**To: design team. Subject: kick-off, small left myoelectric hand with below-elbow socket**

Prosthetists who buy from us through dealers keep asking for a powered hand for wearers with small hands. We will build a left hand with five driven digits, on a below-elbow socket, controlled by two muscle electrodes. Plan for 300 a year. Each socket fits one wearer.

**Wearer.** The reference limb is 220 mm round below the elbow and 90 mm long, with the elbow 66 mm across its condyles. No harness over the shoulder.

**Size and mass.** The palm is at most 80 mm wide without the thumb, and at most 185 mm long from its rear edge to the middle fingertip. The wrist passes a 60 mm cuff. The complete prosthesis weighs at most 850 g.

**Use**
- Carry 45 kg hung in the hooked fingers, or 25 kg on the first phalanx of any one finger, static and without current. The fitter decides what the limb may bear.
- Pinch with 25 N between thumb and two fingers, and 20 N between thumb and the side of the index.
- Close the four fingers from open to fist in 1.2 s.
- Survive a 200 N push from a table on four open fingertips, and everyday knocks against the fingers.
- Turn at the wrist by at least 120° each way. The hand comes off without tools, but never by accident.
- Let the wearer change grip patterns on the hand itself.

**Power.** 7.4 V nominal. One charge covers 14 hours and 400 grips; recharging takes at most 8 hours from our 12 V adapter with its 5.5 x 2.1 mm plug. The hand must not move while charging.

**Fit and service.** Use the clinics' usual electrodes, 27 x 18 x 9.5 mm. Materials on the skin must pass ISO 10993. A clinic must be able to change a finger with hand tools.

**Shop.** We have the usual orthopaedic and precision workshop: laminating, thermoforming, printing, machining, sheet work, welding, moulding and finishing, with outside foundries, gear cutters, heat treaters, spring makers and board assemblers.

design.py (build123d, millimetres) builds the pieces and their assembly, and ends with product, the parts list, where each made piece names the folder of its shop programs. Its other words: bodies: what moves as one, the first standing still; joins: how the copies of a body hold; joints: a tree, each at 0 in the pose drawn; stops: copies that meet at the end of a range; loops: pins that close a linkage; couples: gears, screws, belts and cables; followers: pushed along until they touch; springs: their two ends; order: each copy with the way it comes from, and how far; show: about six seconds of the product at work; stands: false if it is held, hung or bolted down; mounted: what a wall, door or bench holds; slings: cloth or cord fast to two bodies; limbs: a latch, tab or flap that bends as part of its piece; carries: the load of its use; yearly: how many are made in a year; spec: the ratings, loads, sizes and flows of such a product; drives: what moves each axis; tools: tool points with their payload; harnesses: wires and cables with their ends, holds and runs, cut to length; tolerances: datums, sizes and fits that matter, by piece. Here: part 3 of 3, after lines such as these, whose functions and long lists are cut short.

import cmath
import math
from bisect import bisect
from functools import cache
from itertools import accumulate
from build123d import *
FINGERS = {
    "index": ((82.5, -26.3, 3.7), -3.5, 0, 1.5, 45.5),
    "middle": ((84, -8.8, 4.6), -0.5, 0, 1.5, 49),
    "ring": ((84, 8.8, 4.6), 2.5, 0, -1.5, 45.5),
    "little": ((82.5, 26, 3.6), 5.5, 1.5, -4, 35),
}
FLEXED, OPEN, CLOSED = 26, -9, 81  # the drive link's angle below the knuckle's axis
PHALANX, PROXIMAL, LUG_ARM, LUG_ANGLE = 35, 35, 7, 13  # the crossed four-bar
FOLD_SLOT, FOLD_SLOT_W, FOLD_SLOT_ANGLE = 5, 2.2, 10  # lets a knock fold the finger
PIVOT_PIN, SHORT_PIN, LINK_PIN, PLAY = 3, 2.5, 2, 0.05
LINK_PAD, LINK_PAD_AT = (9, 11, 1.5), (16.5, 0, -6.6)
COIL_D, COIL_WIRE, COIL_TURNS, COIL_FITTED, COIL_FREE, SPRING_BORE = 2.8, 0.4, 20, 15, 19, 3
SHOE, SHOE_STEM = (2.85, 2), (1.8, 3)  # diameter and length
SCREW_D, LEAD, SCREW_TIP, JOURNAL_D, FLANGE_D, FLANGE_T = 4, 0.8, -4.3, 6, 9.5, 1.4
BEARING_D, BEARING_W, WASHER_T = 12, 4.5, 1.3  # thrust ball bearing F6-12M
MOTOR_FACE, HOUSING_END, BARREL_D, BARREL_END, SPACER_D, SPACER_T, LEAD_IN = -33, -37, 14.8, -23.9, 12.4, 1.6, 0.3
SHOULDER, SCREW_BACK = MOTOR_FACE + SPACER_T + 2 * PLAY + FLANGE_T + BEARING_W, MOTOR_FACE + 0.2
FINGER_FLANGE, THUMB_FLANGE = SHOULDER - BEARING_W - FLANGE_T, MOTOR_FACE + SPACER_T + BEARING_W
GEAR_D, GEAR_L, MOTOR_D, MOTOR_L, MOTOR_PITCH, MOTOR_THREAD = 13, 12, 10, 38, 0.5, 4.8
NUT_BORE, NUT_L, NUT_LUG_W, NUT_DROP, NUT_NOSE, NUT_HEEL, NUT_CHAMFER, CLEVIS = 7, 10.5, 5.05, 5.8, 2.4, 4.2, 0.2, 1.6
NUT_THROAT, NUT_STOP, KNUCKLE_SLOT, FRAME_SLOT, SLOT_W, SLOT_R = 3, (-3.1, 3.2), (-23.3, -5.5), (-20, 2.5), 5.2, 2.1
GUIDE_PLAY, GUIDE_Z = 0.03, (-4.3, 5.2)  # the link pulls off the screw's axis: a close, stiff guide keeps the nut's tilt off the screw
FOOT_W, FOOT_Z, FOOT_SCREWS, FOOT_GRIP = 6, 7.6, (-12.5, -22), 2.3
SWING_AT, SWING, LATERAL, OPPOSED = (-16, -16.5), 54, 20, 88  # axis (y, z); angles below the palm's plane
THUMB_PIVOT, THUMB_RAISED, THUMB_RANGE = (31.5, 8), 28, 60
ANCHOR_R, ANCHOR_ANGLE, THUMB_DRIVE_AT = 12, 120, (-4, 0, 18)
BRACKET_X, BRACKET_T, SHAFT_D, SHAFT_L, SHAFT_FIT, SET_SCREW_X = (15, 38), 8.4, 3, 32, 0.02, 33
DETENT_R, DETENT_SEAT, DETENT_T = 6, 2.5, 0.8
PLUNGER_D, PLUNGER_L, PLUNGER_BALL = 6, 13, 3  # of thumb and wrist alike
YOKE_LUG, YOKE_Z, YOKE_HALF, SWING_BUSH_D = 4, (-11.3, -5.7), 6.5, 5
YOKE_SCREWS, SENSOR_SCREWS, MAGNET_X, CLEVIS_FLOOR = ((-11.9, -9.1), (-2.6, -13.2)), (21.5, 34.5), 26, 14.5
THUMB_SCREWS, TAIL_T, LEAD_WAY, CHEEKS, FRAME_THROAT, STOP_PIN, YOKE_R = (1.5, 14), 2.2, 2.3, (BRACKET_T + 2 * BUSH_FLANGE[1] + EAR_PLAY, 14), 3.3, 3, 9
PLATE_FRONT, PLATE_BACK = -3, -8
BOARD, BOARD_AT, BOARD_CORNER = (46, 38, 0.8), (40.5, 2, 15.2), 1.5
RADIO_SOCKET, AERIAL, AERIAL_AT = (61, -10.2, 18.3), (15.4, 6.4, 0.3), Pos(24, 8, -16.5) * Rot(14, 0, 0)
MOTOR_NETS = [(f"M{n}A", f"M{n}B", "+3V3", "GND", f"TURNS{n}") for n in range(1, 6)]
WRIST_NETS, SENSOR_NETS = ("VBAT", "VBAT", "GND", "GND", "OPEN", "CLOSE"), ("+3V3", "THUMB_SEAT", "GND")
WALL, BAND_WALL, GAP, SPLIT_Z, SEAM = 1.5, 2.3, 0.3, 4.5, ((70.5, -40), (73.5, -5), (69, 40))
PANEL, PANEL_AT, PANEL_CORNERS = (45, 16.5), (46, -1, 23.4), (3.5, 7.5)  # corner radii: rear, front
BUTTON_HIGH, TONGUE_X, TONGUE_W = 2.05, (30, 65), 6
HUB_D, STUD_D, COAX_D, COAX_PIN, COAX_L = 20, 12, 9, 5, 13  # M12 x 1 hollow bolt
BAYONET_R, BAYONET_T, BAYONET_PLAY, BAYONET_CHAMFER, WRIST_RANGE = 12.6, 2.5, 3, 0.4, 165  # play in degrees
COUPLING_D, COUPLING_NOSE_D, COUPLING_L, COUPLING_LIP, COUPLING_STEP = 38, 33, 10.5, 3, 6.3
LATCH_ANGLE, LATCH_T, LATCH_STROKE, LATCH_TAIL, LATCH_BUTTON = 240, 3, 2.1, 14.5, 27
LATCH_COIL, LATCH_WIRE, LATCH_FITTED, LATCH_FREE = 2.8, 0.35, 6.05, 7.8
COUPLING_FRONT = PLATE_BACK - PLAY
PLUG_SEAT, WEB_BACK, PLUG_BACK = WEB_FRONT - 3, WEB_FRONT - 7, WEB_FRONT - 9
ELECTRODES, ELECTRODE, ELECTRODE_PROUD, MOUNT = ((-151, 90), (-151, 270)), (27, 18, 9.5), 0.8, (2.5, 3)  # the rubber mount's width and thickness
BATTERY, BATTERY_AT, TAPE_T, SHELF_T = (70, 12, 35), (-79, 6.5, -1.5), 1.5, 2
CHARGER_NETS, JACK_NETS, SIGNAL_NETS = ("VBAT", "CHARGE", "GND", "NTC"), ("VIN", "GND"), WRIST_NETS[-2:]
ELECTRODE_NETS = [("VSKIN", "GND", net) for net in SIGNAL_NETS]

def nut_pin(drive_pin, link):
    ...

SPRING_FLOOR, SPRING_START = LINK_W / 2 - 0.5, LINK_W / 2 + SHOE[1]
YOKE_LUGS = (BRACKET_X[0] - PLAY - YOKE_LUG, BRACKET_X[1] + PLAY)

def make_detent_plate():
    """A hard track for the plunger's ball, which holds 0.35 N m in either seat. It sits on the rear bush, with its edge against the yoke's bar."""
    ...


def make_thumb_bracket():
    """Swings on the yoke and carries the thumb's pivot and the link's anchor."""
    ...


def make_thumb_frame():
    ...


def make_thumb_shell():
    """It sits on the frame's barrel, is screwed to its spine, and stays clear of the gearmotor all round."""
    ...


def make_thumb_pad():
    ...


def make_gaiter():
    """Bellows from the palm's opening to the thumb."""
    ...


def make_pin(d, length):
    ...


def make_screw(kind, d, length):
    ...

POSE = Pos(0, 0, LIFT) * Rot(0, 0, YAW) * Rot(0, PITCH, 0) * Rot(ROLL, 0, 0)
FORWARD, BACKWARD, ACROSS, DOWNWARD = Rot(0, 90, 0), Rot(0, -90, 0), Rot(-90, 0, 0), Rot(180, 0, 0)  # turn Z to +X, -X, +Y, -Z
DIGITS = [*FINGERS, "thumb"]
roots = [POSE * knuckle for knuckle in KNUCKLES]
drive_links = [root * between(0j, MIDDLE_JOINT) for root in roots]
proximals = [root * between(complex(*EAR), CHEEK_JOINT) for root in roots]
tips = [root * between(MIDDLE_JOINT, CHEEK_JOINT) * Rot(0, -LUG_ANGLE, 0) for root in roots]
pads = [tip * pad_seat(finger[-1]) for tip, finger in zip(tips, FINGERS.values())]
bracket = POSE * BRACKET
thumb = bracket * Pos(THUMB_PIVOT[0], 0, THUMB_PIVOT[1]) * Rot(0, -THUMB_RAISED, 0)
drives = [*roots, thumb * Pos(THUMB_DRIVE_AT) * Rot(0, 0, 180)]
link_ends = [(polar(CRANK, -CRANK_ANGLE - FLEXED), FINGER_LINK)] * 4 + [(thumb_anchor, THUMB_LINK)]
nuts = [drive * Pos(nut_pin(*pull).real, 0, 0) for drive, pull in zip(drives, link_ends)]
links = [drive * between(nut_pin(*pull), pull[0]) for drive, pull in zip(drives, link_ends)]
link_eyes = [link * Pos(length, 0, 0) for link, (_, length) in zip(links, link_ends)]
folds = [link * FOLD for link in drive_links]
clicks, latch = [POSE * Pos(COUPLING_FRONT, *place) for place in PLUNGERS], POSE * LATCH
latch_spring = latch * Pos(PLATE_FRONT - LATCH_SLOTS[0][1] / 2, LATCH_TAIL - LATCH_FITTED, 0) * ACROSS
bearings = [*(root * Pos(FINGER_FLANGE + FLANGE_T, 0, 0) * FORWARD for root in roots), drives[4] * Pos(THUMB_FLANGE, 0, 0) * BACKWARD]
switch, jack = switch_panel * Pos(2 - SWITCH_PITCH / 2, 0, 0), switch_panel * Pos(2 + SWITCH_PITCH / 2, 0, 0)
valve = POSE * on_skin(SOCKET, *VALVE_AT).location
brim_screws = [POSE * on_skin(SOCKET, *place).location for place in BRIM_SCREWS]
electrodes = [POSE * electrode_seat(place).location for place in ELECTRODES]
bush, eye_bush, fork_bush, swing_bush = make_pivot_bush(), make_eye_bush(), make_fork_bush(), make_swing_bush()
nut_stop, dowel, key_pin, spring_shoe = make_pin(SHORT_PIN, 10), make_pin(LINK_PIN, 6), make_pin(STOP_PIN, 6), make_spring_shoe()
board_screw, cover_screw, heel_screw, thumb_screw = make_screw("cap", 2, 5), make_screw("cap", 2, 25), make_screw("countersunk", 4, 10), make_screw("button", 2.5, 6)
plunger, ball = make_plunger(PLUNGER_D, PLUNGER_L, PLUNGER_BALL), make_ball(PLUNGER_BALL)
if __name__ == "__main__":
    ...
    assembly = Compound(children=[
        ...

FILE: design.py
        bracket * Pos(YOKE_LUGS[1] + YOKE_LUG, 0, 0) * Rot(0, 0, 180) * swing_bush,  # Swing bush-2
        POSE * Pos(YOKE_LUGS[0] + YOKE_LUG - DETENT_T, 0, 0) * make_detent_plate(),  # Detent plate-1
        bracket * Pos((sum(BRACKET_X) - SHAFT_L) / 2, 0, 0) * FORWARD * make_pin(SHAFT_D, SHAFT_L),  # Swing shaft-1
        bracket * Pos(SET_SCREW_X, -SHAFT_D / 2 - 3, 0) * Rot(90, 0, 0) * make_screw("set", 2.5, 3),  # Shaft set screw-1
        bracket * make_thumb_bracket(),  # Thumb bracket-1
        bracket * Pos(BRACKET_X[1] - 3.5, 0, DETENT_R) * FORWARD * key_pin,  # Stop pin-1
        bracket * Pos(BRACKET_X[0], 0, DETENT_R) * BACKWARD * plunger,  # Thumb plunger-1
        bracket * Pos(BRACKET_X[0] - PLAY + PLUNGER_BALL / 2, 0, DETENT_R) * ball,  # Thumb plunger ball-1
        bracket * Pos(MAGNET_X, -BRACKET_T / 2, 0) * ACROSS * make_pin(3, 1),  # Magnet-1
        drives[4] * make_thumb_frame(),  # Thumb frame-1
        thumb * make_thumb_shell(),  # Thumb shell-1
        thumb * make_thumb_pad(),  # Thumb pad-1
        *[thumb * Pos(x, 0, THUMB_DRIVE_AT[2] + FOOT_Z + TAIL_T) * thumb_screw for x in THUMB_SCREWS],  # Thumb screw
        bracket * make_gaiter(),  # Gaiter-1
    ])


X, Y, Z = (1, 0, 0), (0, 1, 0), (0, 0, 1)
BACK, LEFT, DOWN = (-1, 0, 0), (0, -1, 0), (0, 0, -1)
TIP_COPIES = ["Fingertip-1", "Middle fingertip-1", "Fingertip-2", "Little fingertip-1"]
HOUSINGS = [*(f"Knuckle-{n}" for n in (1, 2, 3, 4)), "Thumb frame-1"]
SCREW_COPIES = [*(f"Lead screw-{n}" for n in (1, 2, 3, 4)), "Thumb lead screw-1"]
LINK_COPIES = [*(f"Overload link-{n}" for n in (1, 2, 3, 4)), "Thumb link-1"]


def at(place, x=0, y=0, z=0):
    return list((place * Pos(x, y, z)).position)


def way(place, direction):
    return list((place * Pos(direction)).position - place.position)


def copies(name, *numbers):
    return [f"{name}-{n}" for n in numbers]


def put(what, place=None, direction=None, travel=30):
    step = {"put": what if isinstance(what, list) else [what]}
    return {**step, "from": way(place, direction), "travel": travel} if place else step


def from_inside(bushes, link, side):
    return {"put": bushes, "path": [way(link, (0, -3 * side, 0)), way(link, (0, 0, -12))]}


def group(name, *steps):
    return {"group": name, "steps": list(steps)}


def joint(name, on, moves, place, axis, kind="hinge", **more):
    return {"name": name, "type": kind, "on": on, "moves": moves, "at": at(place), "axis": way(place, axis), **more}


def made(name, material, finish):
    return {name: {"folder": name.lower().replace(" ", "_"), "material": material, "finish": finish}}


def bought(name, what, **more):
    return {name: {"bought": what, **more}}


def hard_pin(name, size):
    return bought(name, f"dowel pin ISO 8734 {size}, stainless C1, hardened to 500 HV and ground", material="stainless steel 420", finish="stainless steel")


def male(d, pitch, start, end):
    return [{"male": True, "d": d, "pitch": pitch, "from": start, "to": end}]


def female(d, pitch, start, end):
    return [{"male": False, "d": d, "pitch": pitch, "from": start, "to": end}]


MOTOR = "coreless DC gear motor 13 x 38 with 10 mm motor, 25:1, 7.4 V 3.9 W, 760 rpm, 2.1 A at stall, with Hall encoder"
BEARING, PLUNGER = "thrust ball bearing F6-12M, 6 x 12 x 4.5, 1,600 N static", "spring ball plunger M6 x 13, 30 to 74 N, with locking patch"
SATIN, GLOSS, RUBBER = "#1d1e20 plastic", "#0c0c0e paint", "black rubber"
pieces = {
    **made("Outer socket", "PA12", "#171816 paint"),
    **made("Inner socket", "PA12", "#1d1e20 paint"),
    **made("Electrode mount", "rubber CR", RUBBER),
    **made("Wing pad", "foam", "black foam"),
    **made("Charger board", "FR4", "green"),
    **made("Lamination ring", "aluminium 6061-T6", "aluminium"),
    **made("Coupling ring", "stainless steel 420", "stainless steel"),
    **made("Wrist plate", "aluminium 6061-T6", "black anodised aluminium"),
    **made("Coupler", "stainless steel 303", "stainless steel"),
    **made("Coupler bolt", "stainless steel 303", "stainless steel"),
    **made("Wrist latch", "stainless steel 304", "stainless steel"),
    **made("Latch spring", "stainless spring steel 301", "stainless steel"),
    **made("Neck ring", "PA12", GLOSS),
    **made("Collar", "rubber EPDM", RUBBER),
    **made("Chassis", "aluminium 7075-T6", "aluminium"),
    **made("Main board", "FR4", "green"),
    **made("Sensor board", "FR4", "green"),
    **made("Back cover", "PA12", SATIN),
    **made("Knuckle band", "PA12", GLOSS),
    **made("Palm cover", "PA12", SATIN),
    **made("Palm pad", "rubber EPDM", RUBBER),
    **made("Button panel", "rubber CR", "#0c0c0e plastic"),
    # All castings are A356-T6, solution treated and aged before they are machined
    **made("Knuckle", "aluminium A356", "polished aluminium"),
    **made("Proximal link", "aluminium A356", "aluminium"),
    **made("Drive link", "aluminium A356", GLOSS),
    **made("Link pad", "rubber EPDM", RUBBER),
    **made("Return spring", "stainless spring steel 301", "stainless steel"),
    **made("Spring shoe", "acetal (POM)", "black plastic"),
    **made("Finger lug", "aluminium 7075-T6", "polished aluminium"),
    **made("Fingertip", "PA12", GLOSS),
    **made("Middle fingertip", "PA12", GLOSS),
    **made("Little fingertip", "PA12", GLOSS),
    **made("Finger pad", "rubber EPDM", RUBBER),
    **made("Pivot bush", "phosphor bronze", "bronze"),
    **made("Eye bush", "phosphor bronze", "bronze"),
    **made("Fork bush", "phosphor bronze", "bronze"),
    **made("Bearing spacer", "phosphor bronze", "bronze"),
    **made("Lead screw", "stainless steel 303", "stainless steel"),
    **made("Thumb lead screw", "stainless steel 303", "stainless steel"),
    **made("Drive nut", "phosphor bronze", "bronze"),
    **made("Overload link", "brass C260", "brass"),
    **made("Thumb link", "brass C260", "brass"),
    **made("Thumb yoke", "aluminium 7075-T6", "aluminium"),
    **made("Detent plate", "stainless spring steel 301", "stainless steel"),
    **made("Swing bush", "phosphor bronze", "bronze"),
    **made("Thumb bracket", "aluminium 7075-T6", "aluminium"),
    **made("Thumb frame", "aluminium A356", "aluminium"),
    **made("Thumb shell", "PA12", GLOSS),
    **made("Thumb pad", "rubber EPDM", RUBBER),
    **made("Gaiter", "rubber CR", RUBBER),
    **bought("Gearmotor", MOTOR, material="steel", finish="nickel", grams=19, threads=male(GEAR_D, MOTOR_PITCH, [0, 0, 0], [-4.5, 0, 0])),
    **bought("Gearmotor shaft", MOTOR, material="steel", grams=0.3),
    **bought("Bearing outer ring", BEARING, material="bearing steel 100Cr6", grams=1.2),
    **bought("Bearing inner ring", BEARING, material="bearing steel 100Cr6", grams=0.8),
    **bought("Retaining ring", "snap ring SB 38, 1.5 x 2.3, internal circlip", material="spring steel", grams=3),
    **bought("Coaxial plug", "four-pole coaxial wrist plug, slip ring contacts 8 A, with battery and signal sockets", material="plastic", finish="black plastic", grams=6),
    **bought("Coaxial bushing", "four-pole coaxial wrist bushing, slip ring contacts 8 A, with leads", material="plastic", finish="black plastic", grams=2),
    **bought("Battery", "lithium polymer pack 7.4 V 1300 mAh 10C with protection circuit, 7.5 A fuse and thermistor", material="plastic", finish="blue plastic", grams=62),
    **bought("Battery tape", "self-adhesive hook-and-loop tape 50 x 25", material="fabric", finish="black fabric", grams=1),
    **bought("Aerial", "self-adhesive flex antenna 2.4 GHz 15.4 x 6.4, with 100 mm of 1.13 coax and a U.FL plug", material="plastic", finish="black plastic", grams=0.2),
    **bought("Power switch", "snap-in changeover rocker switch 19 x 13, 10 A", material="plastic", finish="black plastic", grams=5),
    **bought("Charge socket", "JACK 5.5x2.1"),
    **bought("Panel nut", "panel nut M8 x 1", material="brass", finish="nickel", grams=0.6, threads=female(8, 1, [0, 0, 0], [0, 0, 2])),
    **bought("Suction valve", "push-in one-way suction valve for prosthetic sockets, for an 8 mm hole", material="silicone", finish="#d8453c plastic", grams=3),
    **bought("Electrode", "myoelectric electrode 27 x 18 x 9.5 with amplifier, 7.4 V 1 mA", material="plastic", finish="grey plastic", grams=4.5),
    **bought("Wrist plunger", PLUNGER, material="stainless steel", grams=1.8, threads=male(PLUNGER_D, 1, [0, 0, 0], [0, 0, -PLUNGER_L])),
    **bought("Wrist plunger ball", PLUNGER, material="stainless steel", grams=0.11),
    **bought("Thumb plunger", PLUNGER, material="stainless steel", grams=1.8, threads=male(PLUNGER_D, 1, [0, 0, 0], [0, 0, -PLUNGER_L])),
    **bought("Thumb plunger ball", PLUNGER, material="stainless steel", grams=0.11),
    **bought("Magnet", "MAGNET 3x1"),
    # Pins and screws are stainless. Screws in metal, the coupler bolt and the motor threads are set with threadlocker
    **hard_pin("Knuckle pin", "3 x 14"),
    **hard_pin("Long pin", "3 x 14"),
    **hard_pin("Short pin", "2.5 x 10"),
    **hard_pin("Link pin", "2 x 6"),
    **bought("Seat pin", "ISO2338 2x6"),
    **bought("Stop pin", "ISO2338 3x6"),
    **bought("Key pin", "ISO2338 3x6"),
    **bought("Swing shaft", "ISO2338 3x32"),
    **bought("Nut stop", "ISO2338 2.5x10"),
    **bought("Coupler dowel", "ISO2338 2x6"),
    **bought("Knuckle screw", "ISO10642 M2.5x6"),
    **bought("Thumb screw", "ISO7380 M2.5x6"),
    **bought("Plate screw", "ISO10642 M3x10"),
    **bought("Small screw", "ISO4762 M2x5"),
    **bought("Cover screw", "ISO4762 M2x25"),
    **bought("Heel screw", "ISO10642 M4x10"),
    **bought("Shaft set screw", "ISO4026 M2.5x3"),
    **bought("Brim screw", "ISO7380 M3x5"),
    **bought("Cover insert", "INSERT M2x3"),
    **bought("Brim insert", "INSERT M3x3"),
}
pieces["Retaining ring"]["flexible"] = True
pieces["Lead screw"]["threads"] = male(SCREW_D, LEAD, [SCREW_TIP, 0, 0], [SHOULDER, 0, 0])
pieces["Drive nut"]["threads"] = female(SCREW_D, LEAD, [NUT_NOSE, 0, 0], [NUT_NOSE - NUT_L, 0, 0])
pieces["Thumb lead screw"]["threads"] = male(SCREW_D, LEAD, [SCREW_TIP, 0, 0], [THUMB_FLANGE + FLANGE_T + 1.5 * LEAD, 0, 0])
pieces["Coupler bolt"]["threads"] = male(STUD_D, 1, [PLATE_FRONT, 0, 0], [PLATE_BACK - 2, 0, 0])
pieces["Wrist plate"]["threads"] = female(STUD_D, 1, [PLATE_FRONT, 0, 0], [PLATE_BACK, 0, 0])

bodies = {
    "socket": ["Outer socket-1"],
    "palm": [
        *(f"{name}-1" for name in ("Chassis", "Wrist plate", "Coupler", "Coaxial bushing", "Collar", "Main board", "Sensor board", "Back cover", "Knuckle band", "Palm cover", "Palm pad", "Aerial", "Button panel", "Thumb yoke", "Detent plate", "Coupler bolt", "Neck ring", "Latch spring")),
        *copies("Wrist plunger", 1, 2), *copies("Swing bush", 1, 2), *copies("Plate screw", 1, 2), *copies("Heel screw", 1, 2, 3, 4), *copies("Coupler dowel", 1, 2), *copies("Small screw", 1, 2, 3, 4),
        *copies("Cover insert", 1, 2, 3), *copies("Cover screw", 1, 2, 3), *copies("Knuckle screw", *range(1, 9)),
    ],
    "thumb bracket": ["Thumb bracket-1", "Swing shaft-1", "Shaft set screw-1", "Stop pin-1", "Thumb plunger-1", "Magnet-1", "Long pin-9"],
    "thumb": ["Thumb shell-1", "Thumb pad-1", *copies("Thumb screw", 1, 2), "Gaiter-1", *copies("Pivot bush", 17, 18)],
    "wrist latch": ["Wrist latch-1"],
    "thumb detent": ["Thumb plunger ball-1"],
    **{f"wrist detent {n}": [f"Wrist plunger ball-{n}"] for n in (1, 2)},
}
joins = [
    ["Lamination ring-1", "Outer socket-1", "glue"], ["Power switch-1", "Outer socket-1", "snap"], ["Suction valve-1", "Inner socket-1", "press"],
    ["Battery tape-1", "Outer socket-1", "glue"], ["Battery-1", "Battery tape-1", "glue"],  # the tape's hook and loop halves pull apart
    *([f"Electrode mount-{n}", copy, "glue"] for n in (1, 2) for copy in ("Inner socket-1", f"Electrode-{n}")),
    *([copy, "Inner socket-1", "glue"] for copy in copies("Wing pad", 1, 2)),
    *([copy, "Inner socket-1", "press"] for copy in copies("Brim insert", *range(1, 7))),  # knurled and set with heat
    *([copy, "Back cover-1", "press"] for copy in copies("Cover insert", 1, 2, 3)),  # knurled and set with heat
    *([copy, "Lamination ring-1", "press"] for copy in copies("Key pin", 1, 2)),
    *([copy, "Thumb yoke-1", "press"] for copy in copies("Swing bush", 1, 2)),
    *([copy, "Thumb frame-1", "glue"] for copy in copies("Pivot bush", 17, 18)),  # retaining compound, as for the fingers' bushes
    *([copy, "Thumb bracket-1", "press"] for copy in ("Stop pin-1", "Long pin-9")),
    *([copy, "Wrist plate-1", "press"] for copy in copies("Coupler dowel", 1, 2)),
    ["Detent plate-1", "Thumb yoke-1", "glue"], ["Neck ring-1", "Wrist plate-1", "glue"], ["Charger board-1", "Outer socket-1", "glue"],
    ["Coaxial bushing-1", "Coupler bolt-1", "glue"], ["Collar-1", "Wrist plate-1", "snap"], ["Magnet-1", "Thumb bracket-1", "glue"],
    ["Button panel-1", "Back cover-1", "glue"], ["Palm pad-1", "Palm cover-1", "glue"], ["Aerial-1", "Palm cover-1", "glue"], ["Thumb pad-1", "Thumb shell-1", "glue"],
    ["Gaiter-1", "Thumb shell-1", "press"],  # its cuff is stretched over the thumb and rolls back by hand
]
joints = [
    # The wrist clicks every 15 degrees and stops on its latch; with the latch pressed, one more click lets the hand off
    joint("wrist", "socket", "palm", POSE * Pos(COUPLING_FRONT - COUPLING_LIP / 2, 0, 0), X, range=[-WRIST_RANGE, WRIST_RANGE], holds_by=["Wrist plunger ball-1", "Coupling ring-1"]),
    joint("thumb swing", "palm", "thumb bracket", bracket * Pos(sum(BRACKET_X) / 2, 0, 0), X, range=[LATERAL - SWING, OPPOSED - SWING], holds_by=["Thumb plunger ball-1", "Detent plate-1"]),
    joint("thumb", "thumb bracket", "thumb", thumb, Y, range=[THUMB_RAISED - THUMB_RANGE, THUMB_RAISED]),
    joint("thumb overload link", "thumb bracket", "thumb overload link", link_eyes[4], Y),
    joint("thumb detent", "thumb bracket", "thumb detent", bracket * Pos(BRACKET_X[0], 0, DETENT_R), X, "slide", range=[-0.8, 0.1]),
    joint("wrist latch", "palm", "wrist latch", latch_spring * Pos(0, 0, LATCH_FITTED + 3), Z, "slide", range=[-LATCH_STROKE, 0]),
    *(joint(f"wrist detent {n}", "palm", f"wrist detent {n}", place, X, "slide", range=[-0.1, 0.5]) for n, place in enumerate(clicks, 1)),
]
NUT_OPEN = round(NUT_STOP[0] - SHORT_PIN / 2 - NUT_NOSE - nut_pin(*link_ends[0]).real, 2)
THUMB_NUT_OPEN = round(FRAME_SLOT[0] + NUT_HEEL - nut_pin(*link_ends[4]).real, 2)
loops, couples, screw_groups, finger_groups = [], [], [], []
springs = [{"copy": "Latch spring-1", "from": ["palm", at(latch_spring)], "to": ["wrist latch", at(latch_spring, z=LATCH_FITTED)]}]

for n, (digit, drive, nut, link) in enumerate(zip(DIGITS, drives, nuts, links), 1):
    carrier = "thumb" if digit == "thumb" else "palm"
    bodies[carrier] += [HOUSINGS[n - 1], f"Gearmotor-{n}", f"Bearing spacer-{n}", f"Bearing outer ring-{n}"]
    bodies[f"{digit} screw"] = [SCREW_COPIES[n - 1], f"Gearmotor shaft-{n}", f"Bearing inner ring-{n}"]
    bodies[f"{digit} nut"] = [f"Drive nut-{n}"]
    bodies[f"{digit} overload link"] = [LINK_COPIES[n - 1], *copies("Link pin", 2 * n - 1, 2 * n)]
    joins += [[pin, LINK_COPIES[n - 1], "press"] for pin in copies("Link pin", 2 * n - 1, 2 * n)]
    joints += [
        joint(f"{digit} screw", carrier, f"{digit} screw", drive * Pos(SHOULDER - BEARING_W / 2, 0, 0), X),
        joint(f"{digit} nut", carrier, f"{digit} nut", nut, X, "slide", range=[THUMB_NUT_OPEN, 5.8] if digit == "thumb" else [-6.6, NUT_OPEN]),
    ]
    loops += [{"between": [f"{digit} overload link", f"{digit} nut"], "at": at(link), "axis": way(link, Y)}]
    couples += [{"follows": f"{digit} screw", "drive": f"{digit} nut", "ratio": -360 / LEAD, "between": [SCREW_COPIES[n - 1], f"Drive nut-{n}"]}]
    screw_groups += [group(f"{digit} screw", put(SCREW_COPIES[n - 1]), put([f"Bearing inner ring-{n}", f"Bearing outer ring-{n}"], bearings[n - 1], Z))]


def drive_steps(n):
    drive = drives[n - 1]
    return [put(f"@{DIGITS[n - 1]} screw", drive, BACK, 40), put(f"Bearing spacer-{n}", drive, BACK), put([f"Gearmotor-{n}", f"Gearmotor shaft-{n}"], drive, BACK)]

for n, (digit, root, link, proximal, tip, pad, slot) in enumerate(zip(FINGERS, roots, drive_links, proximals, tips, pads, folds), 1):
    ear_pin, cheek_pin = copies("Long pin", 2 * n - 1, 2 * n)
    bushes, lug, shell = copies("Pivot bush", *range(4 * n - 3, 4 * n + 1)), f"Finger lug-{n}", TIP_COPIES[n - 1]
    link_bushes = [f"Eye bush-{n}", *copies("Fork bush", 2 * n - 1, 2 * n)]
    bodies["palm"] += [f"Knuckle pin-{n}", f"Nut stop-{n}", ear_pin]
    bodies[f"{digit} drive link"] = [f"Drive link-{n}", f"Link pad-{n}", f"Return spring-{n}", f"Seat pin-{n}", *link_bushes]
    bodies[f"{digit} shoe"] = [f"Spring shoe-{n}"]
    bodies[f"{digit} proximal link"] = [f"Proximal link-{n}", *bushes]
    bodies[f"{digit} tip"] = [shell, lug, f"Finger pad-{n}", f"Short pin-{n}", cheek_pin]
    in_castings = [*([pin, f"Knuckle-{n}"] for pin in (f"Knuckle pin-{n}", ear_pin, f"Nut stop-{n}")), [f"Seat pin-{n}", f"Drive link-{n}"]]
    joins += [[*pair, kind] for pair in in_castings for kind in ("press", "glue")]  # a wicking compound, run in after pressing
    joins += [[cheek_pin, lug, "press"], [f"Short pin-{n}", lug, "press"], *([copy, f"Drive link-{n}", "glue"] for copy in link_bushes)]
    joins += [[lug, shell, "glue"], [f"Finger pad-{n}", shell, "glue"], [f"Link pad-{n}", f"Drive link-{n}", "glue"], *([copy, f"Proximal link-{n}", "glue"] for copy in bushes)]
    joints += [
        joint(digit, "palm", f"{digit} drive link", root, Y, range=[OPEN - FLEXED, CLOSED - FLEXED]),
        joint(f"{digit} middle joint", f"{digit} drive link", f"{digit} tip", tip, Y),
        joint(f"{digit} ear", "palm", f"{digit} proximal link", proximal, Y),
        joint(f"{digit} fold", f"{digit} drive link", f"{digit} overload link", slot, X, "turn-slide", about=way(slot, Y), range={"slide": [0, FOLD_SLOT], "turn": [-70, 40]}),
        joint(f"{digit} shoe", f"{digit} drive link", f"{digit} shoe", slot * Pos(SPRING_START - SHOE[1] / 2, 0, 0), X, "slide", range=[0, FOLD_SLOT]),
    ]
    loops += [{"between": [f"{digit} proximal link", f"{digit} tip"], "at": at(proximal, PROXIMAL), "axis": way(proximal, Y)}]
    springs += [{"copy": f"Return spring-{n}", "from": [f"{digit} drive link", at(slot, SPRING_START + COIL_FITTED)], "to": [f"{digit} shoe", at(slot, SPRING_START)]}]
    finger_groups += [
        group(f"{digit} proximal link", put(f"Proximal link-{n}"), from_inside(bushes[::2], proximal, 1), from_inside(bushes[1::2], proximal, -1)),
        group(f"{digit} drive link", put(f"Drive link-{n}"), put(link_bushes[:2], root, LEFT, 10), put(link_bushes[2], root, Y, 8), put(f"Link pad-{n}", link, DOWN, 10)),
        group(f"{digit} tip", put(shell), put(lug, tip, BACK), put(f"Finger pad-{n}", pad, DOWN, 10)),
        group(
            digit, put(f"Knuckle-{n}"), put(f"Drive nut-{n}", root, X), *drive_steps(n),
            put(f"Overload link-{n}", root, DOWN, 10), put(f"Link pin-{2 * n - 1}", root, Y, 15),
            put(f"@{digit} drive link", link, X), put([f"Knuckle pin-{n}", f"Nut stop-{n}", f"Link pin-{2 * n}"], root, Y, 20),
            put(f"Spring shoe-{n}", slot, X, 40), put(f"Return spring-{n}", slot, X, 40), put(f"Seat pin-{n}", root, Y, 15),
            {"put": [f"@{digit} proximal link"], "path": [way(root, (4.5, 0, 0)), way(root, (12, 0, 25))]}, put(ear_pin, root, Y, 20), put(f"@{digit} tip", tip, X), put([f"Short pin-{n}", cheek_pin], root, Y, 20),
        ),
    ]

UP_THE_ARM = (-1, -0.11, -0.16)
order = [
    *screw_groups,
    *finger_groups,
    group("thumb nut", put("Drive nut-5"), put("Thumb link-1", drives[4], DOWN, 10), put("Link pin-9", thumb, Y, 10)),
    group(
        "thumb", put("Thumb frame-1"), from_inside(["Pivot bush-17"], thumb, 1), from_inside(["Pivot bush-18"], thumb, -1), put("@thumb nut", drives[4], X), *drive_steps(5),
        put("Thumb shell-1", thumb, X, 75), put(copies("Thumb screw", 1, 2), thumb, Z, 10), put("Thumb pad-1", thumb, DOWN, 12),
    ),
    group("bracket", put("Thumb bracket-1"), put(["Thumb plunger-1", "Thumb plunger ball-1"], POSE, BACK, 15), put("Magnet-1", bracket, LEFT, 8)),
    group(
        "yoke", put("Thumb yoke-1"), put("Swing bush-1", POSE, BACK), put("Swing bush-2", POSE, X, 10), put("Detent plate-1", POSE, X, 8), put("@bracket", bracket, Z),
        put(["Swing shaft-1", "Stop pin-1"], POSE, X, 38), put("Shaft set screw-1", bracket, LEFT, 10), put("Sensor board-1", POSE, Y, 15), put(copies("Small screw", 3, 4), POSE, Y, 15),
    ),
    group(
        "wrist plate", put("Wrist plate-1"), put(copies("Coupler dowel", 1, 2), POSE, BACK, 15), put("Wrist latch-1", POSE, X, 10), put("Latch spring-1", POSE, X, 10),
        put("Neck ring-1", POSE, X, 10), put("@yoke", POSE, X, 15), put(copies("Plate screw", 1, 2), POSE, BACK),
    ),
    group("back cover", put("Back cover-1"), put(copies("Cover insert", 1, 2, 3), POSE, DOWN, 20), put("Button panel-1", POSE, Z, 15)),
    group("palm cover", put("Palm cover-1"), put("Aerial-1", POSE, Z, 35), put("Palm pad-1", POSE, DOWN)),
    group("wrist ring", put("Lamination ring-1"), put(copies("Key pin", 1, 2), POSE, X, 15)),
    group(
        "inner socket", put("Inner socket-1"), *(put(f"Brim insert-{n}", place, Z, 10) for n, place in enumerate(brim_screws, 1)),
        *(put(f"{name}-{n}", place, Z, 20) for n, place in enumerate(electrodes, 1) for name in ("Electrode mount", "Electrode")), put(copies("Wing pad", 1, 2), POSE, BACK),
    ),
    group(
        "socket", put("Outer socket-1"), put("Charge socket-1", jack, Z, 20),
        {"put": ["Panel nut-1"], "path": [way(jack, (0, 0, -14)), way(POSE, (-150, 0, -15))]}, put("Power switch-1", switch, Z, 25), put("@wrist ring", POSE, X),
        put("Charger board-1", POSE, BACK, 120), put("Battery tape-1", POSE, (-1, 0, -0.1), 150), put("Battery-1", POSE, (-1, 0, -0.1), 160), put("@inner socket", POSE, UP_THE_ARM, 90),
        *(put(f"Brim screw-{n}", place, Z, 12) for n, place in enumerate(brim_screws, 1)), put("Suction valve-1", valve, Z, 20),
        put("Coaxial plug-1", POSE, X), put(copies("Small screw", 5, 6), POSE, X), put("Coupling ring-1", POSE, X, 15), put("Retaining ring-1", POSE, X, 15),
    ),
    put("Chassis-1"),
    *(step for n, (digit, root) in enumerate(zip(FINGERS, roots), 1) for step in (put(f"@{digit}", POSE, DOWN, 25), put(copies("Knuckle screw", 2 * n - 1, 2 * n), root, Z, 15))),
    put("@wrist plate", POSE, BACK, 50), put(copies("Heel screw", 1, 2, 3, 4), POSE, BACK),
    *(put([f"Wrist plunger-{n}", f"Wrist plunger ball-{n}"], POSE, BACK) for n in (1, 2)),
    put("Coupler-1", POSE, BACK), put("Coupler bolt-1", POSE, BACK), put("Coaxial bushing-1", POSE, BACK), put("Main board-1", POSE, Z, 15), put(copies("Small screw", 1, 2), POSE, Z, 15),
    # For service the palm cover slides off over the open thumb
    put("@palm cover", POSE, DOWN, 60), put("@thumb", drives[4], (-1, 0, 1)), put(["Long pin-9", "Link pin-10"], thumb, LEFT),
    {"put": ["Gaiter-1"], "in_place": "opened"},  # pulled over the thumb and buttoned into the palm cover
    put("Knuckle band-1", POSE, Z), put("@back cover", POSE, Z), put(copies("Cover screw", 1, 2, 3), POSE, DOWN, 45), put("Collar-1", POSE, BACK),
    {**put("@socket", POSE, BACK), "turn": {"at": at(POSE), "axis": way(POSE, X), "angle": 180}, "aside": {"Wrist latch-1": way(latch, (0, -LATCH_STROKE, 0))}},
]


def end(copy, by, place, spot, out, row, **more):
    return {"on": copy, "by": by, "at": at(place, *spot), "out": way(place, out), "row": way(place, row), **more}


def led(place, *spots):
    return [at(place, *spot) for spot in spots]


def straight_wires(nets, start, finish, kinds):
    return [[net, f"{start}.{pin}", f"{finish}.{pin}", *kind] for pin, (net, kind) in enumerate(zip(nets, kinds), 1)]


# Wiring
# VBAT, 7.4 V, 1.5 A in use and 7.3 A for half a second with all motors at their limits; every wire and contact is sized for that.
# It runs from the battery's 7.5 A fuse through the power switch and the coaxial wrist contacts to J6, the five bridges Q1 to Q20 and their gate drivers U2 to U6.
# VSKIN, 7.4 V behind a 50 mA fuse on the charger board: the electrodes.
# +3V3, 30 mA, from U7: controller U1 with its radio and aerial, the motors' turn counters and the thumb's sensor on J7.
# J1 to J5 each take one motor and its counter; U1 reads each bridge's shunt and chops its current to the limit. The screws lock themselves, so there are no brakes.
# The power switch is the stop: it takes the battery off the hand and lays it on the charger.
FINGER_AMPS, THUMB_AMPS, CHARGE_AMPS = 1.54, 1.1, 0.25
HAND_AMPS = round(4 * FINGER_AMPS + THUMB_AMPS, 1)
COUNTER_WIRES = [(f"AWG30 flex {colour}", 0.01) for colour in ("orange", "blue", "white")]
SIGNAL_WIRES = [(f"AWG26 PTFE {colour}", 0.01) for colour in ("yellow", "green")]
MOTOR_WAYS = [
    [45, *led(POSE, (7, -21, 6), (13, -21.5, 11.5), (27, -24, 12.5))],
    [24, *led(POSE, (8, -7, 7), (9, -5, 13))],
    [26, *led(POSE, (8, 3.5, 6.5), (9, 0.5, 12), (12, 2, 17))],
    [33, *led(POSE, (7.5, 18.5, 8), (13, 19.5, 13), (21, 25, 13))],
    [60, *led(thumb, (71.5, 3, 18), (64, 7, 18), (54, 7, 18.5), (42, 5.9, 24.3)), "shell", 75, *led(thumb, (6, 7, 21), (2, 8.6, 13)), *led(POSE, (20, -26, -12), (20, -29, -1)), "palm", 26, *led(POSE, (38, -27, 12), (41, -22, 16))],
]
# The inner socket lies beside the outer one's mouth while its leads are plugged; their slack then lies in a loop round its nose
ELECTRODE_LEAD = 230
ELECTRODE_WAYS = [
    [(-124, 13, 27), (-118, 2, 23), (-118, -10, 12), (-118, -12, -4), (-118, -4, -18), (-118, 12, -23), (-118, 29, -19), (-118, 38, -4), (-117, 37, 12), (-108, 30, 21), (-100, 35, 13), (-103, 37, 5)],
    [(-124, 13, -28), (-114, 4, -24), (-113, -9, -15), (-114, -14, 0), (-113, -8, 17), (-113, 10, 25), (-113, 28, 21), (-113, 39, 5), (-113, 37, -11), (-105, 30, -20), (-98, 33, -14), (-102, 37, -8)],
]
THUMB_HOLDS = {
    "shell": {"by": "Thumb shell-1", "at": at(thumb, 24, 5.9, 24.3), "along": way(thumb, BACK)},
    "palm": {"tie": "Gearmotor-1", "at": at(roots[0], -53, -5.9, 1.5), "along": way(roots[0], X)},
}
harnesses = [
    *(
        {
            "name": f"{digit.capitalize()} motor lead",
            "after": "Link pin-10" if digit == "thumb" else "Small screw-2",
            "ends": {
                "motor": end(f"Gearmotor-{n}", "lead", drive, (MOTOR_FACE - MOTOR_L, 0, 0), BACK, Y, pitch=0.8),
                "board": {"board": "Main board-1", "ref": f"J{n}", "out": way(POSE, out), "amps": 2.5, "keyed": "by the lead's length", "fitted_in_place": digit == "thumb"},
            },
            "holds": THUMB_HOLDS if digit == "thumb" else {},
            "runs": [["motor", *route, "board"]],
            "wires": straight_wires(nets, "motor", "board", [*((f"AWG28 flex {colour}", THUMB_AMPS if digit == "thumb" else FINGER_AMPS) for colour in ("red", "black")), *COUNTER_WIRES]),
        }
        for n, (digit, drive, route, nets, out) in enumerate(zip(DIGITS, drives, MOTOR_WAYS, MOTOR_NETS, (LEFT, BACK, BACK, Y, LEFT)), 1)
    ),
    {
        "name": "Hand cable",
        "after": "Small screw-2",
        "ends": {"wrist": end("Coaxial bushing-1", "lead", POSE, (PLATE_FRONT, 0, 0), X, Y, pitch=1.2), "board": {"board": "Main board-1", "ref": "J6", "amps": 5, "fitted_in_place": True}},
        "holds": {"tie": {"tie": "Gearmotor-4", "at": at(roots[3], -54, 0, -6.7), "along": way(roots[3], X)}},
        "runs": [["wrist", 45, *led(POSE, (8, 1, -2), (17, 11, -5.5)), "tie", 38, *led(POSE, (37, 28, 0), (38, 30, 9)), "board"]],
        "wires": straight_wires(WRIST_NETS, "wrist", "board", [*((f"AWG24 PTFE {colour}", HAND_AMPS / 2) for colour in ("red", "red", "black", "black")), *SIGNAL_WIRES]),
    },
    {
        "name": "Thumb sensor lead",
        "after": "Small screw-2",
        "ends": {"sensor": {"board": "Sensor board-1", "ref": "J1", "out": way(POSE, Y)}, "board": {"board": "Main board-1", "ref": "J7"}},
        "holds": {"tie": {"tie": "Gearmotor-3", "at": at(roots[2], -52, 0, -5.8), "along": way(roots[2], X)}},
        "runs": [["sensor", 28, *led(POSE, (26, 2, -7)), "tie", 65, *led(POSE, (41, 13, -2.5), (47, 17, -5.5), (53, 27, -3.5), (53.5, 31.8, 5), (53.5, 28.5, 15.5)), "board"]],
        "wires": straight_wires(SENSOR_NETS, "sensor", "board", [(f"AWG30 flex {colour}", 0.01) for colour in ("orange", "white", "blue")]),
    },
    {
        "name": "Aerial lead",
        "after": "@palm cover",
        "ends": {
            "aerial": end("Aerial-1", "lead", POSE * AERIAL_AT, (AERIAL[0] / 2, 0, 1.1), X, Y),
            "radio": end("Main board-1", "U.FL", POSE, RADIO_SOCKET, Z, X, exit=way(POSE, (-0.6, 0.8, 0))),
        },
        "runs": [["aerial", 100, *led(POSE, (39, 14, -11), (44, 26, -4), (45.5, 30.5, 6), (47, 26, 16), (50, 16, 19.6), (54, 1, 19.6)), "radio"]],
        "cables": [{"kind": "coax", "d": 1.13, "from": "aerial", "to": "radio", "amps": 0.01}],
    },
    {
        "name": "Battery harness",
        "after": "Power switch-1",
        "ends": {
            "pack": end("Battery-1", "MR30", POSE * Pos(BATTERY_AT), (5 - BATTERY[0] / 2, -BATTERY[1] / 2, 2), LEFT, Z, after="Battery-1"),
            "switch": end("Power switch-1", "solder", switch, (0, 1.5, -13.5), Y, X, pitch=7),
            "charger": {"board": "Charger board-1", "ref": "J1"},
            "wrist": end("Coaxial plug-1", "XT30", POSE, (PLUG_BACK, -5, 0), BACK, Z),
        },
        "holds": {"fork": {"at": at(POSE, -76, -5, 13), "along": way(POSE, BACK)}},
        "runs": [["wrist", 75, *led(POSE, (-46, -9, -6), (-54, -9, 4), (-64, -6, 12)), "fork"], ["fork", 19, "switch"], ["fork", 50, *led(POSE, (-98, -9, 12), (-108, -15, 6)), "pack"], ["fork", 70, *led(POSE, (-90, 2, 21), (-96, 18, 22), (-97, 31, 14)), "charger"]],
        "wires": [
            ["PACK", "pack.1", "switch.2", "AWG22 silicone red", HAND_AMPS], ["VBAT", "switch.3", "wrist.1", "AWG22 silicone red", HAND_AMPS], ["GND", "pack.2", "wrist.2", "AWG22 silicone black", HAND_AMPS],
            ["VBAT", "switch.3", "charger.1", "AWG22 silicone red", 0.01], ["CHARGE", "switch.1", "charger.2", "AWG22 silicone orange", CHARGE_AMPS],
            ["GND", "pack.2", "charger.3", "AWG22 silicone black", CHARGE_AMPS], ["NTC", "pack.3", "charger.4", "AWG22 silicone white", 0.001],
        ],
    },
    {
        "name": "Charge lead",
        "after": "Power switch-1",
        "ends": {"jack": end("Charge socket-1", "solder", jack, (0, 0, -13), DOWN, X, pitch=4), "charger": {"board": "Charger board-1", "ref": "J2"}},
        "runs": [{"via": ["jack", 85, *led(POSE, (-68, -2, 10), (-74, 6, 19), (-82, 20, 19), (-88, 31, 10)), "charger"], "cover": "twisted"}],
        "wires": straight_wires(JACK_NETS, "jack", "charger", [(f"AWG26 silicone {colour}", CHARGE_AMPS) for colour in ("orange", "black")]),
    },
    {
        "name": "Signal lead",
        "after": "Charger board-1",
        "ends": {"charger": {"board": "Charger board-1", "ref": "J5"}, "wrist": end("Coaxial plug-1", "JST ZH 2", POSE, (PLUG_BACK, 5, 0), BACK, Z)},
        "runs": [{"via": ["charger", 110, *led(POSE, (-72, 28, -6), (-60, 20, 8), (-48, 20, -6), (-39, 13, 0)), "wrist"], "cover": "twisted"}],  # slack lets the coaxial plug come out
        "wires": straight_wires(SIGNAL_NETS, "charger", "wrist", [(f"AWG28 flex {colour}", 0.01) for colour in ("yellow", "green")]),
    },
    *(
        {
            "name": f"{nets[-1].capitalize()} electrode lead",
            "after": "Charger board-1",
            "ends": {"skin": end(f"Electrode-{n}", "lead", place, (ELECTRODE[0] / 2, 0, 6), X, Y, pitch=1.2), "charger": {"board": "Charger board-1", "ref": f"J{n + 2}", "keyed": "by its side"}},
            "runs": [{"via": ["skin", ELECTRODE_LEAD, *led(POSE, *route), "charger"], "cover": "twisted"}],
            "wires": straight_wires(nets, "skin", "charger", [("AWG28 flex grey", 0.01)] * 3),
        }
        for n, (place, nets, route) in enumerate(zip(electrodes, ELECTRODE_NETS, ELECTRODE_WAYS), 1)
    ),
]

product = {
    "name": "Myoelectric hand with below-elbow socket",
    "yearly": 300,
    "pieces": pieces,
    "bodies": bodies,
    "joins": joins,
    "joints": joints,
    "loops": loops,
    "couples": couples,
    "springs": springs,
    "stops": [
        *({"joint": "thumb swing", "at": seat - SWING, "between": ["Stop pin-1", "Thumb yoke-1"]} for seat in (LATERAL, OPPOSED)),
        *({"joint": "wrist", "at": side * WRIST_RANGE, "between": ["Wrist latch-1", "Lamination ring-1"]} for side in (1, -1)),
        *({"joint": "wrist latch", "at": place, "between": ["Wrist latch-1", "Wrist plate-1"]} for place in (-LATCH_STROKE, 0)),
        # An open finger lies on its ear pin; its nut runs on a little to its own stop, which leaves the link pin free in the fold slot
        *({"joint": digit, "at": OPEN - FLEXED, "between": [f"Drive link-{n}", f"Long pin-{2 * n - 1}"]} for n, digit in enumerate(FINGERS, 1)),
        # The turn counters start at the nuts' stops, which the motors seek at a fifth of their current
        *({"joint": f"{digit} nut", "at": NUT_OPEN, "between": [f"Drive nut-{n}", f"Nut stop-{n}"]} for n, digit in enumerate(FINGERS, 1)),
        {"joint": "thumb nut", "at": THUMB_NUT_OPEN, "between": ["Drive nut-5", "Thumb frame-1"]},
    ],
    "followers": [
        # The return spring presses its shoe on the overload link's eye, and so lifts the finger until the slot's end lies on the link pin
        *({"joint": f"{digit} shoe", "between": [f"Spring shoe-{n}", f"Overload link-{n}"], "toward": -1} for n, digit in enumerate(FINGERS, 1)),
        *({"joint": f"{digit} fold.slide", "between": [f"Link pin-{2 * n}", f"Drive link-{n}"], "toward": -1} for n, digit in enumerate(FINGERS, 1)),
        {"joint": "thumb detent", "between": ["Thumb plunger ball-1", "Detent plate-1"], "toward": -1},
        *({"joint": f"wrist detent {n}", "between": [f"Wrist plunger ball-{n}", "Coupling ring-1"], "toward": -1} for n in (1, 2)),
    ],
    "limbs": [{
        "name": "button", "of": "Back cover-1", "at": at(POSE, TONGUE_X[1], PANEL_AT[1], PANEL_AT[2] - WALL / 2), "axis": way(POSE, LEFT), "range": [0, 2.2],
        "box": [[TONGUE_X[0] - 0.4, PANEL_AT[1] - TONGUE_W / 2 - 0.4, BOARD_AT[2]], [TONGUE_X[1], PANEL_AT[1] + TONGUE_W / 2 + 0.4, PANEL_AT[2] + 1]],
    }],
    "slings": [["Gaiter-1", "palm", "thumb"]],  # a rubber bellows, which folds and stretches and stops nothing
    # At 1.54 A a finger's motor gives 5.7 mN m, its gearhead 115 mN m and its greased nut 310 N; running free, 10 mm/s. That is 2.2 N m at mid-travel,
    # where the hand grips, and 1.7 N m in a shut fist. The thumb's motor is limited to 1.1 A and 220 N.
    "drives": [
        {"joint": digit, "by": [f"Gearmotor-{n}", f"Gearmotor shaft-{n}"], "rated": 1.1, "peak": 2.2, "speed": 50 if digit == "thumb" else 90}
        for n, digit in enumerate(DIGITS, 1)
    ],
    "tools": [{"on": "Finger pad-2", "at": at(pads[1], -8, 0, -4), "payload_kg": 0.5}],  # an estimate of what one fingertip lifts
    "tolerances": {"Drive nut": {"features": [{"at": [-NUT_HEEL, 0, (NUT_BORE - GUIDE_PLAY) / 2], "size": "h7"}]}},  # runs in the reamed guide
    "order": order,
    "harnesses": harnesses,
    "show": [
        {"move": {"index": -30, "middle": -30, "ring": -30, "little": -30, "thumb": -20, "thumb swing": LATERAL - SWING}, "seconds": 1},
        {"move": {"index": 12, "middle": 28, "ring": 32, "little": 34, "wrist": -70}, "seconds": 1.2},
        {"move": {"thumb": 22}, "seconds": 0.8},  # key grip
        {"move": {"index": -30, "middle": -30, "ring": -30, "little": -30, "thumb": -15}, "seconds": 1},
        {"move": {"thumb swing": OPPOSED - SWING}, "seconds": 0.6},
        {"move": {"index": -3, "middle": -3, "ring": 32, "little": 34, "thumb": 16}, "seconds": 1},  # tripod grip
        {"move": {"index": 0, "middle": 0, "ring": 0, "little": 0, "thumb": 0, "thumb swing": 0, "wrist": 0}, "seconds": 1.2},
    ],
    "carries": [{"on": copies("Drive link", 1, 2, 3, 4), "newtons": 440, "way": way(POSE, X)}],  # 45 kg in the hook grip
    "stands": False,
    "mounted": ["Inner socket-1"],  # worn on the limb, and hung above the elbow
    "spec": {"grams": 740, "volts": 7.4, "loads": [{"on": "Drive link-2", "newtons": 245, "way": way(drive_links[1], Z), "at": at(drive_links[1], *LINK_PAD_AT)}]},  # 25 kg on one finger
}
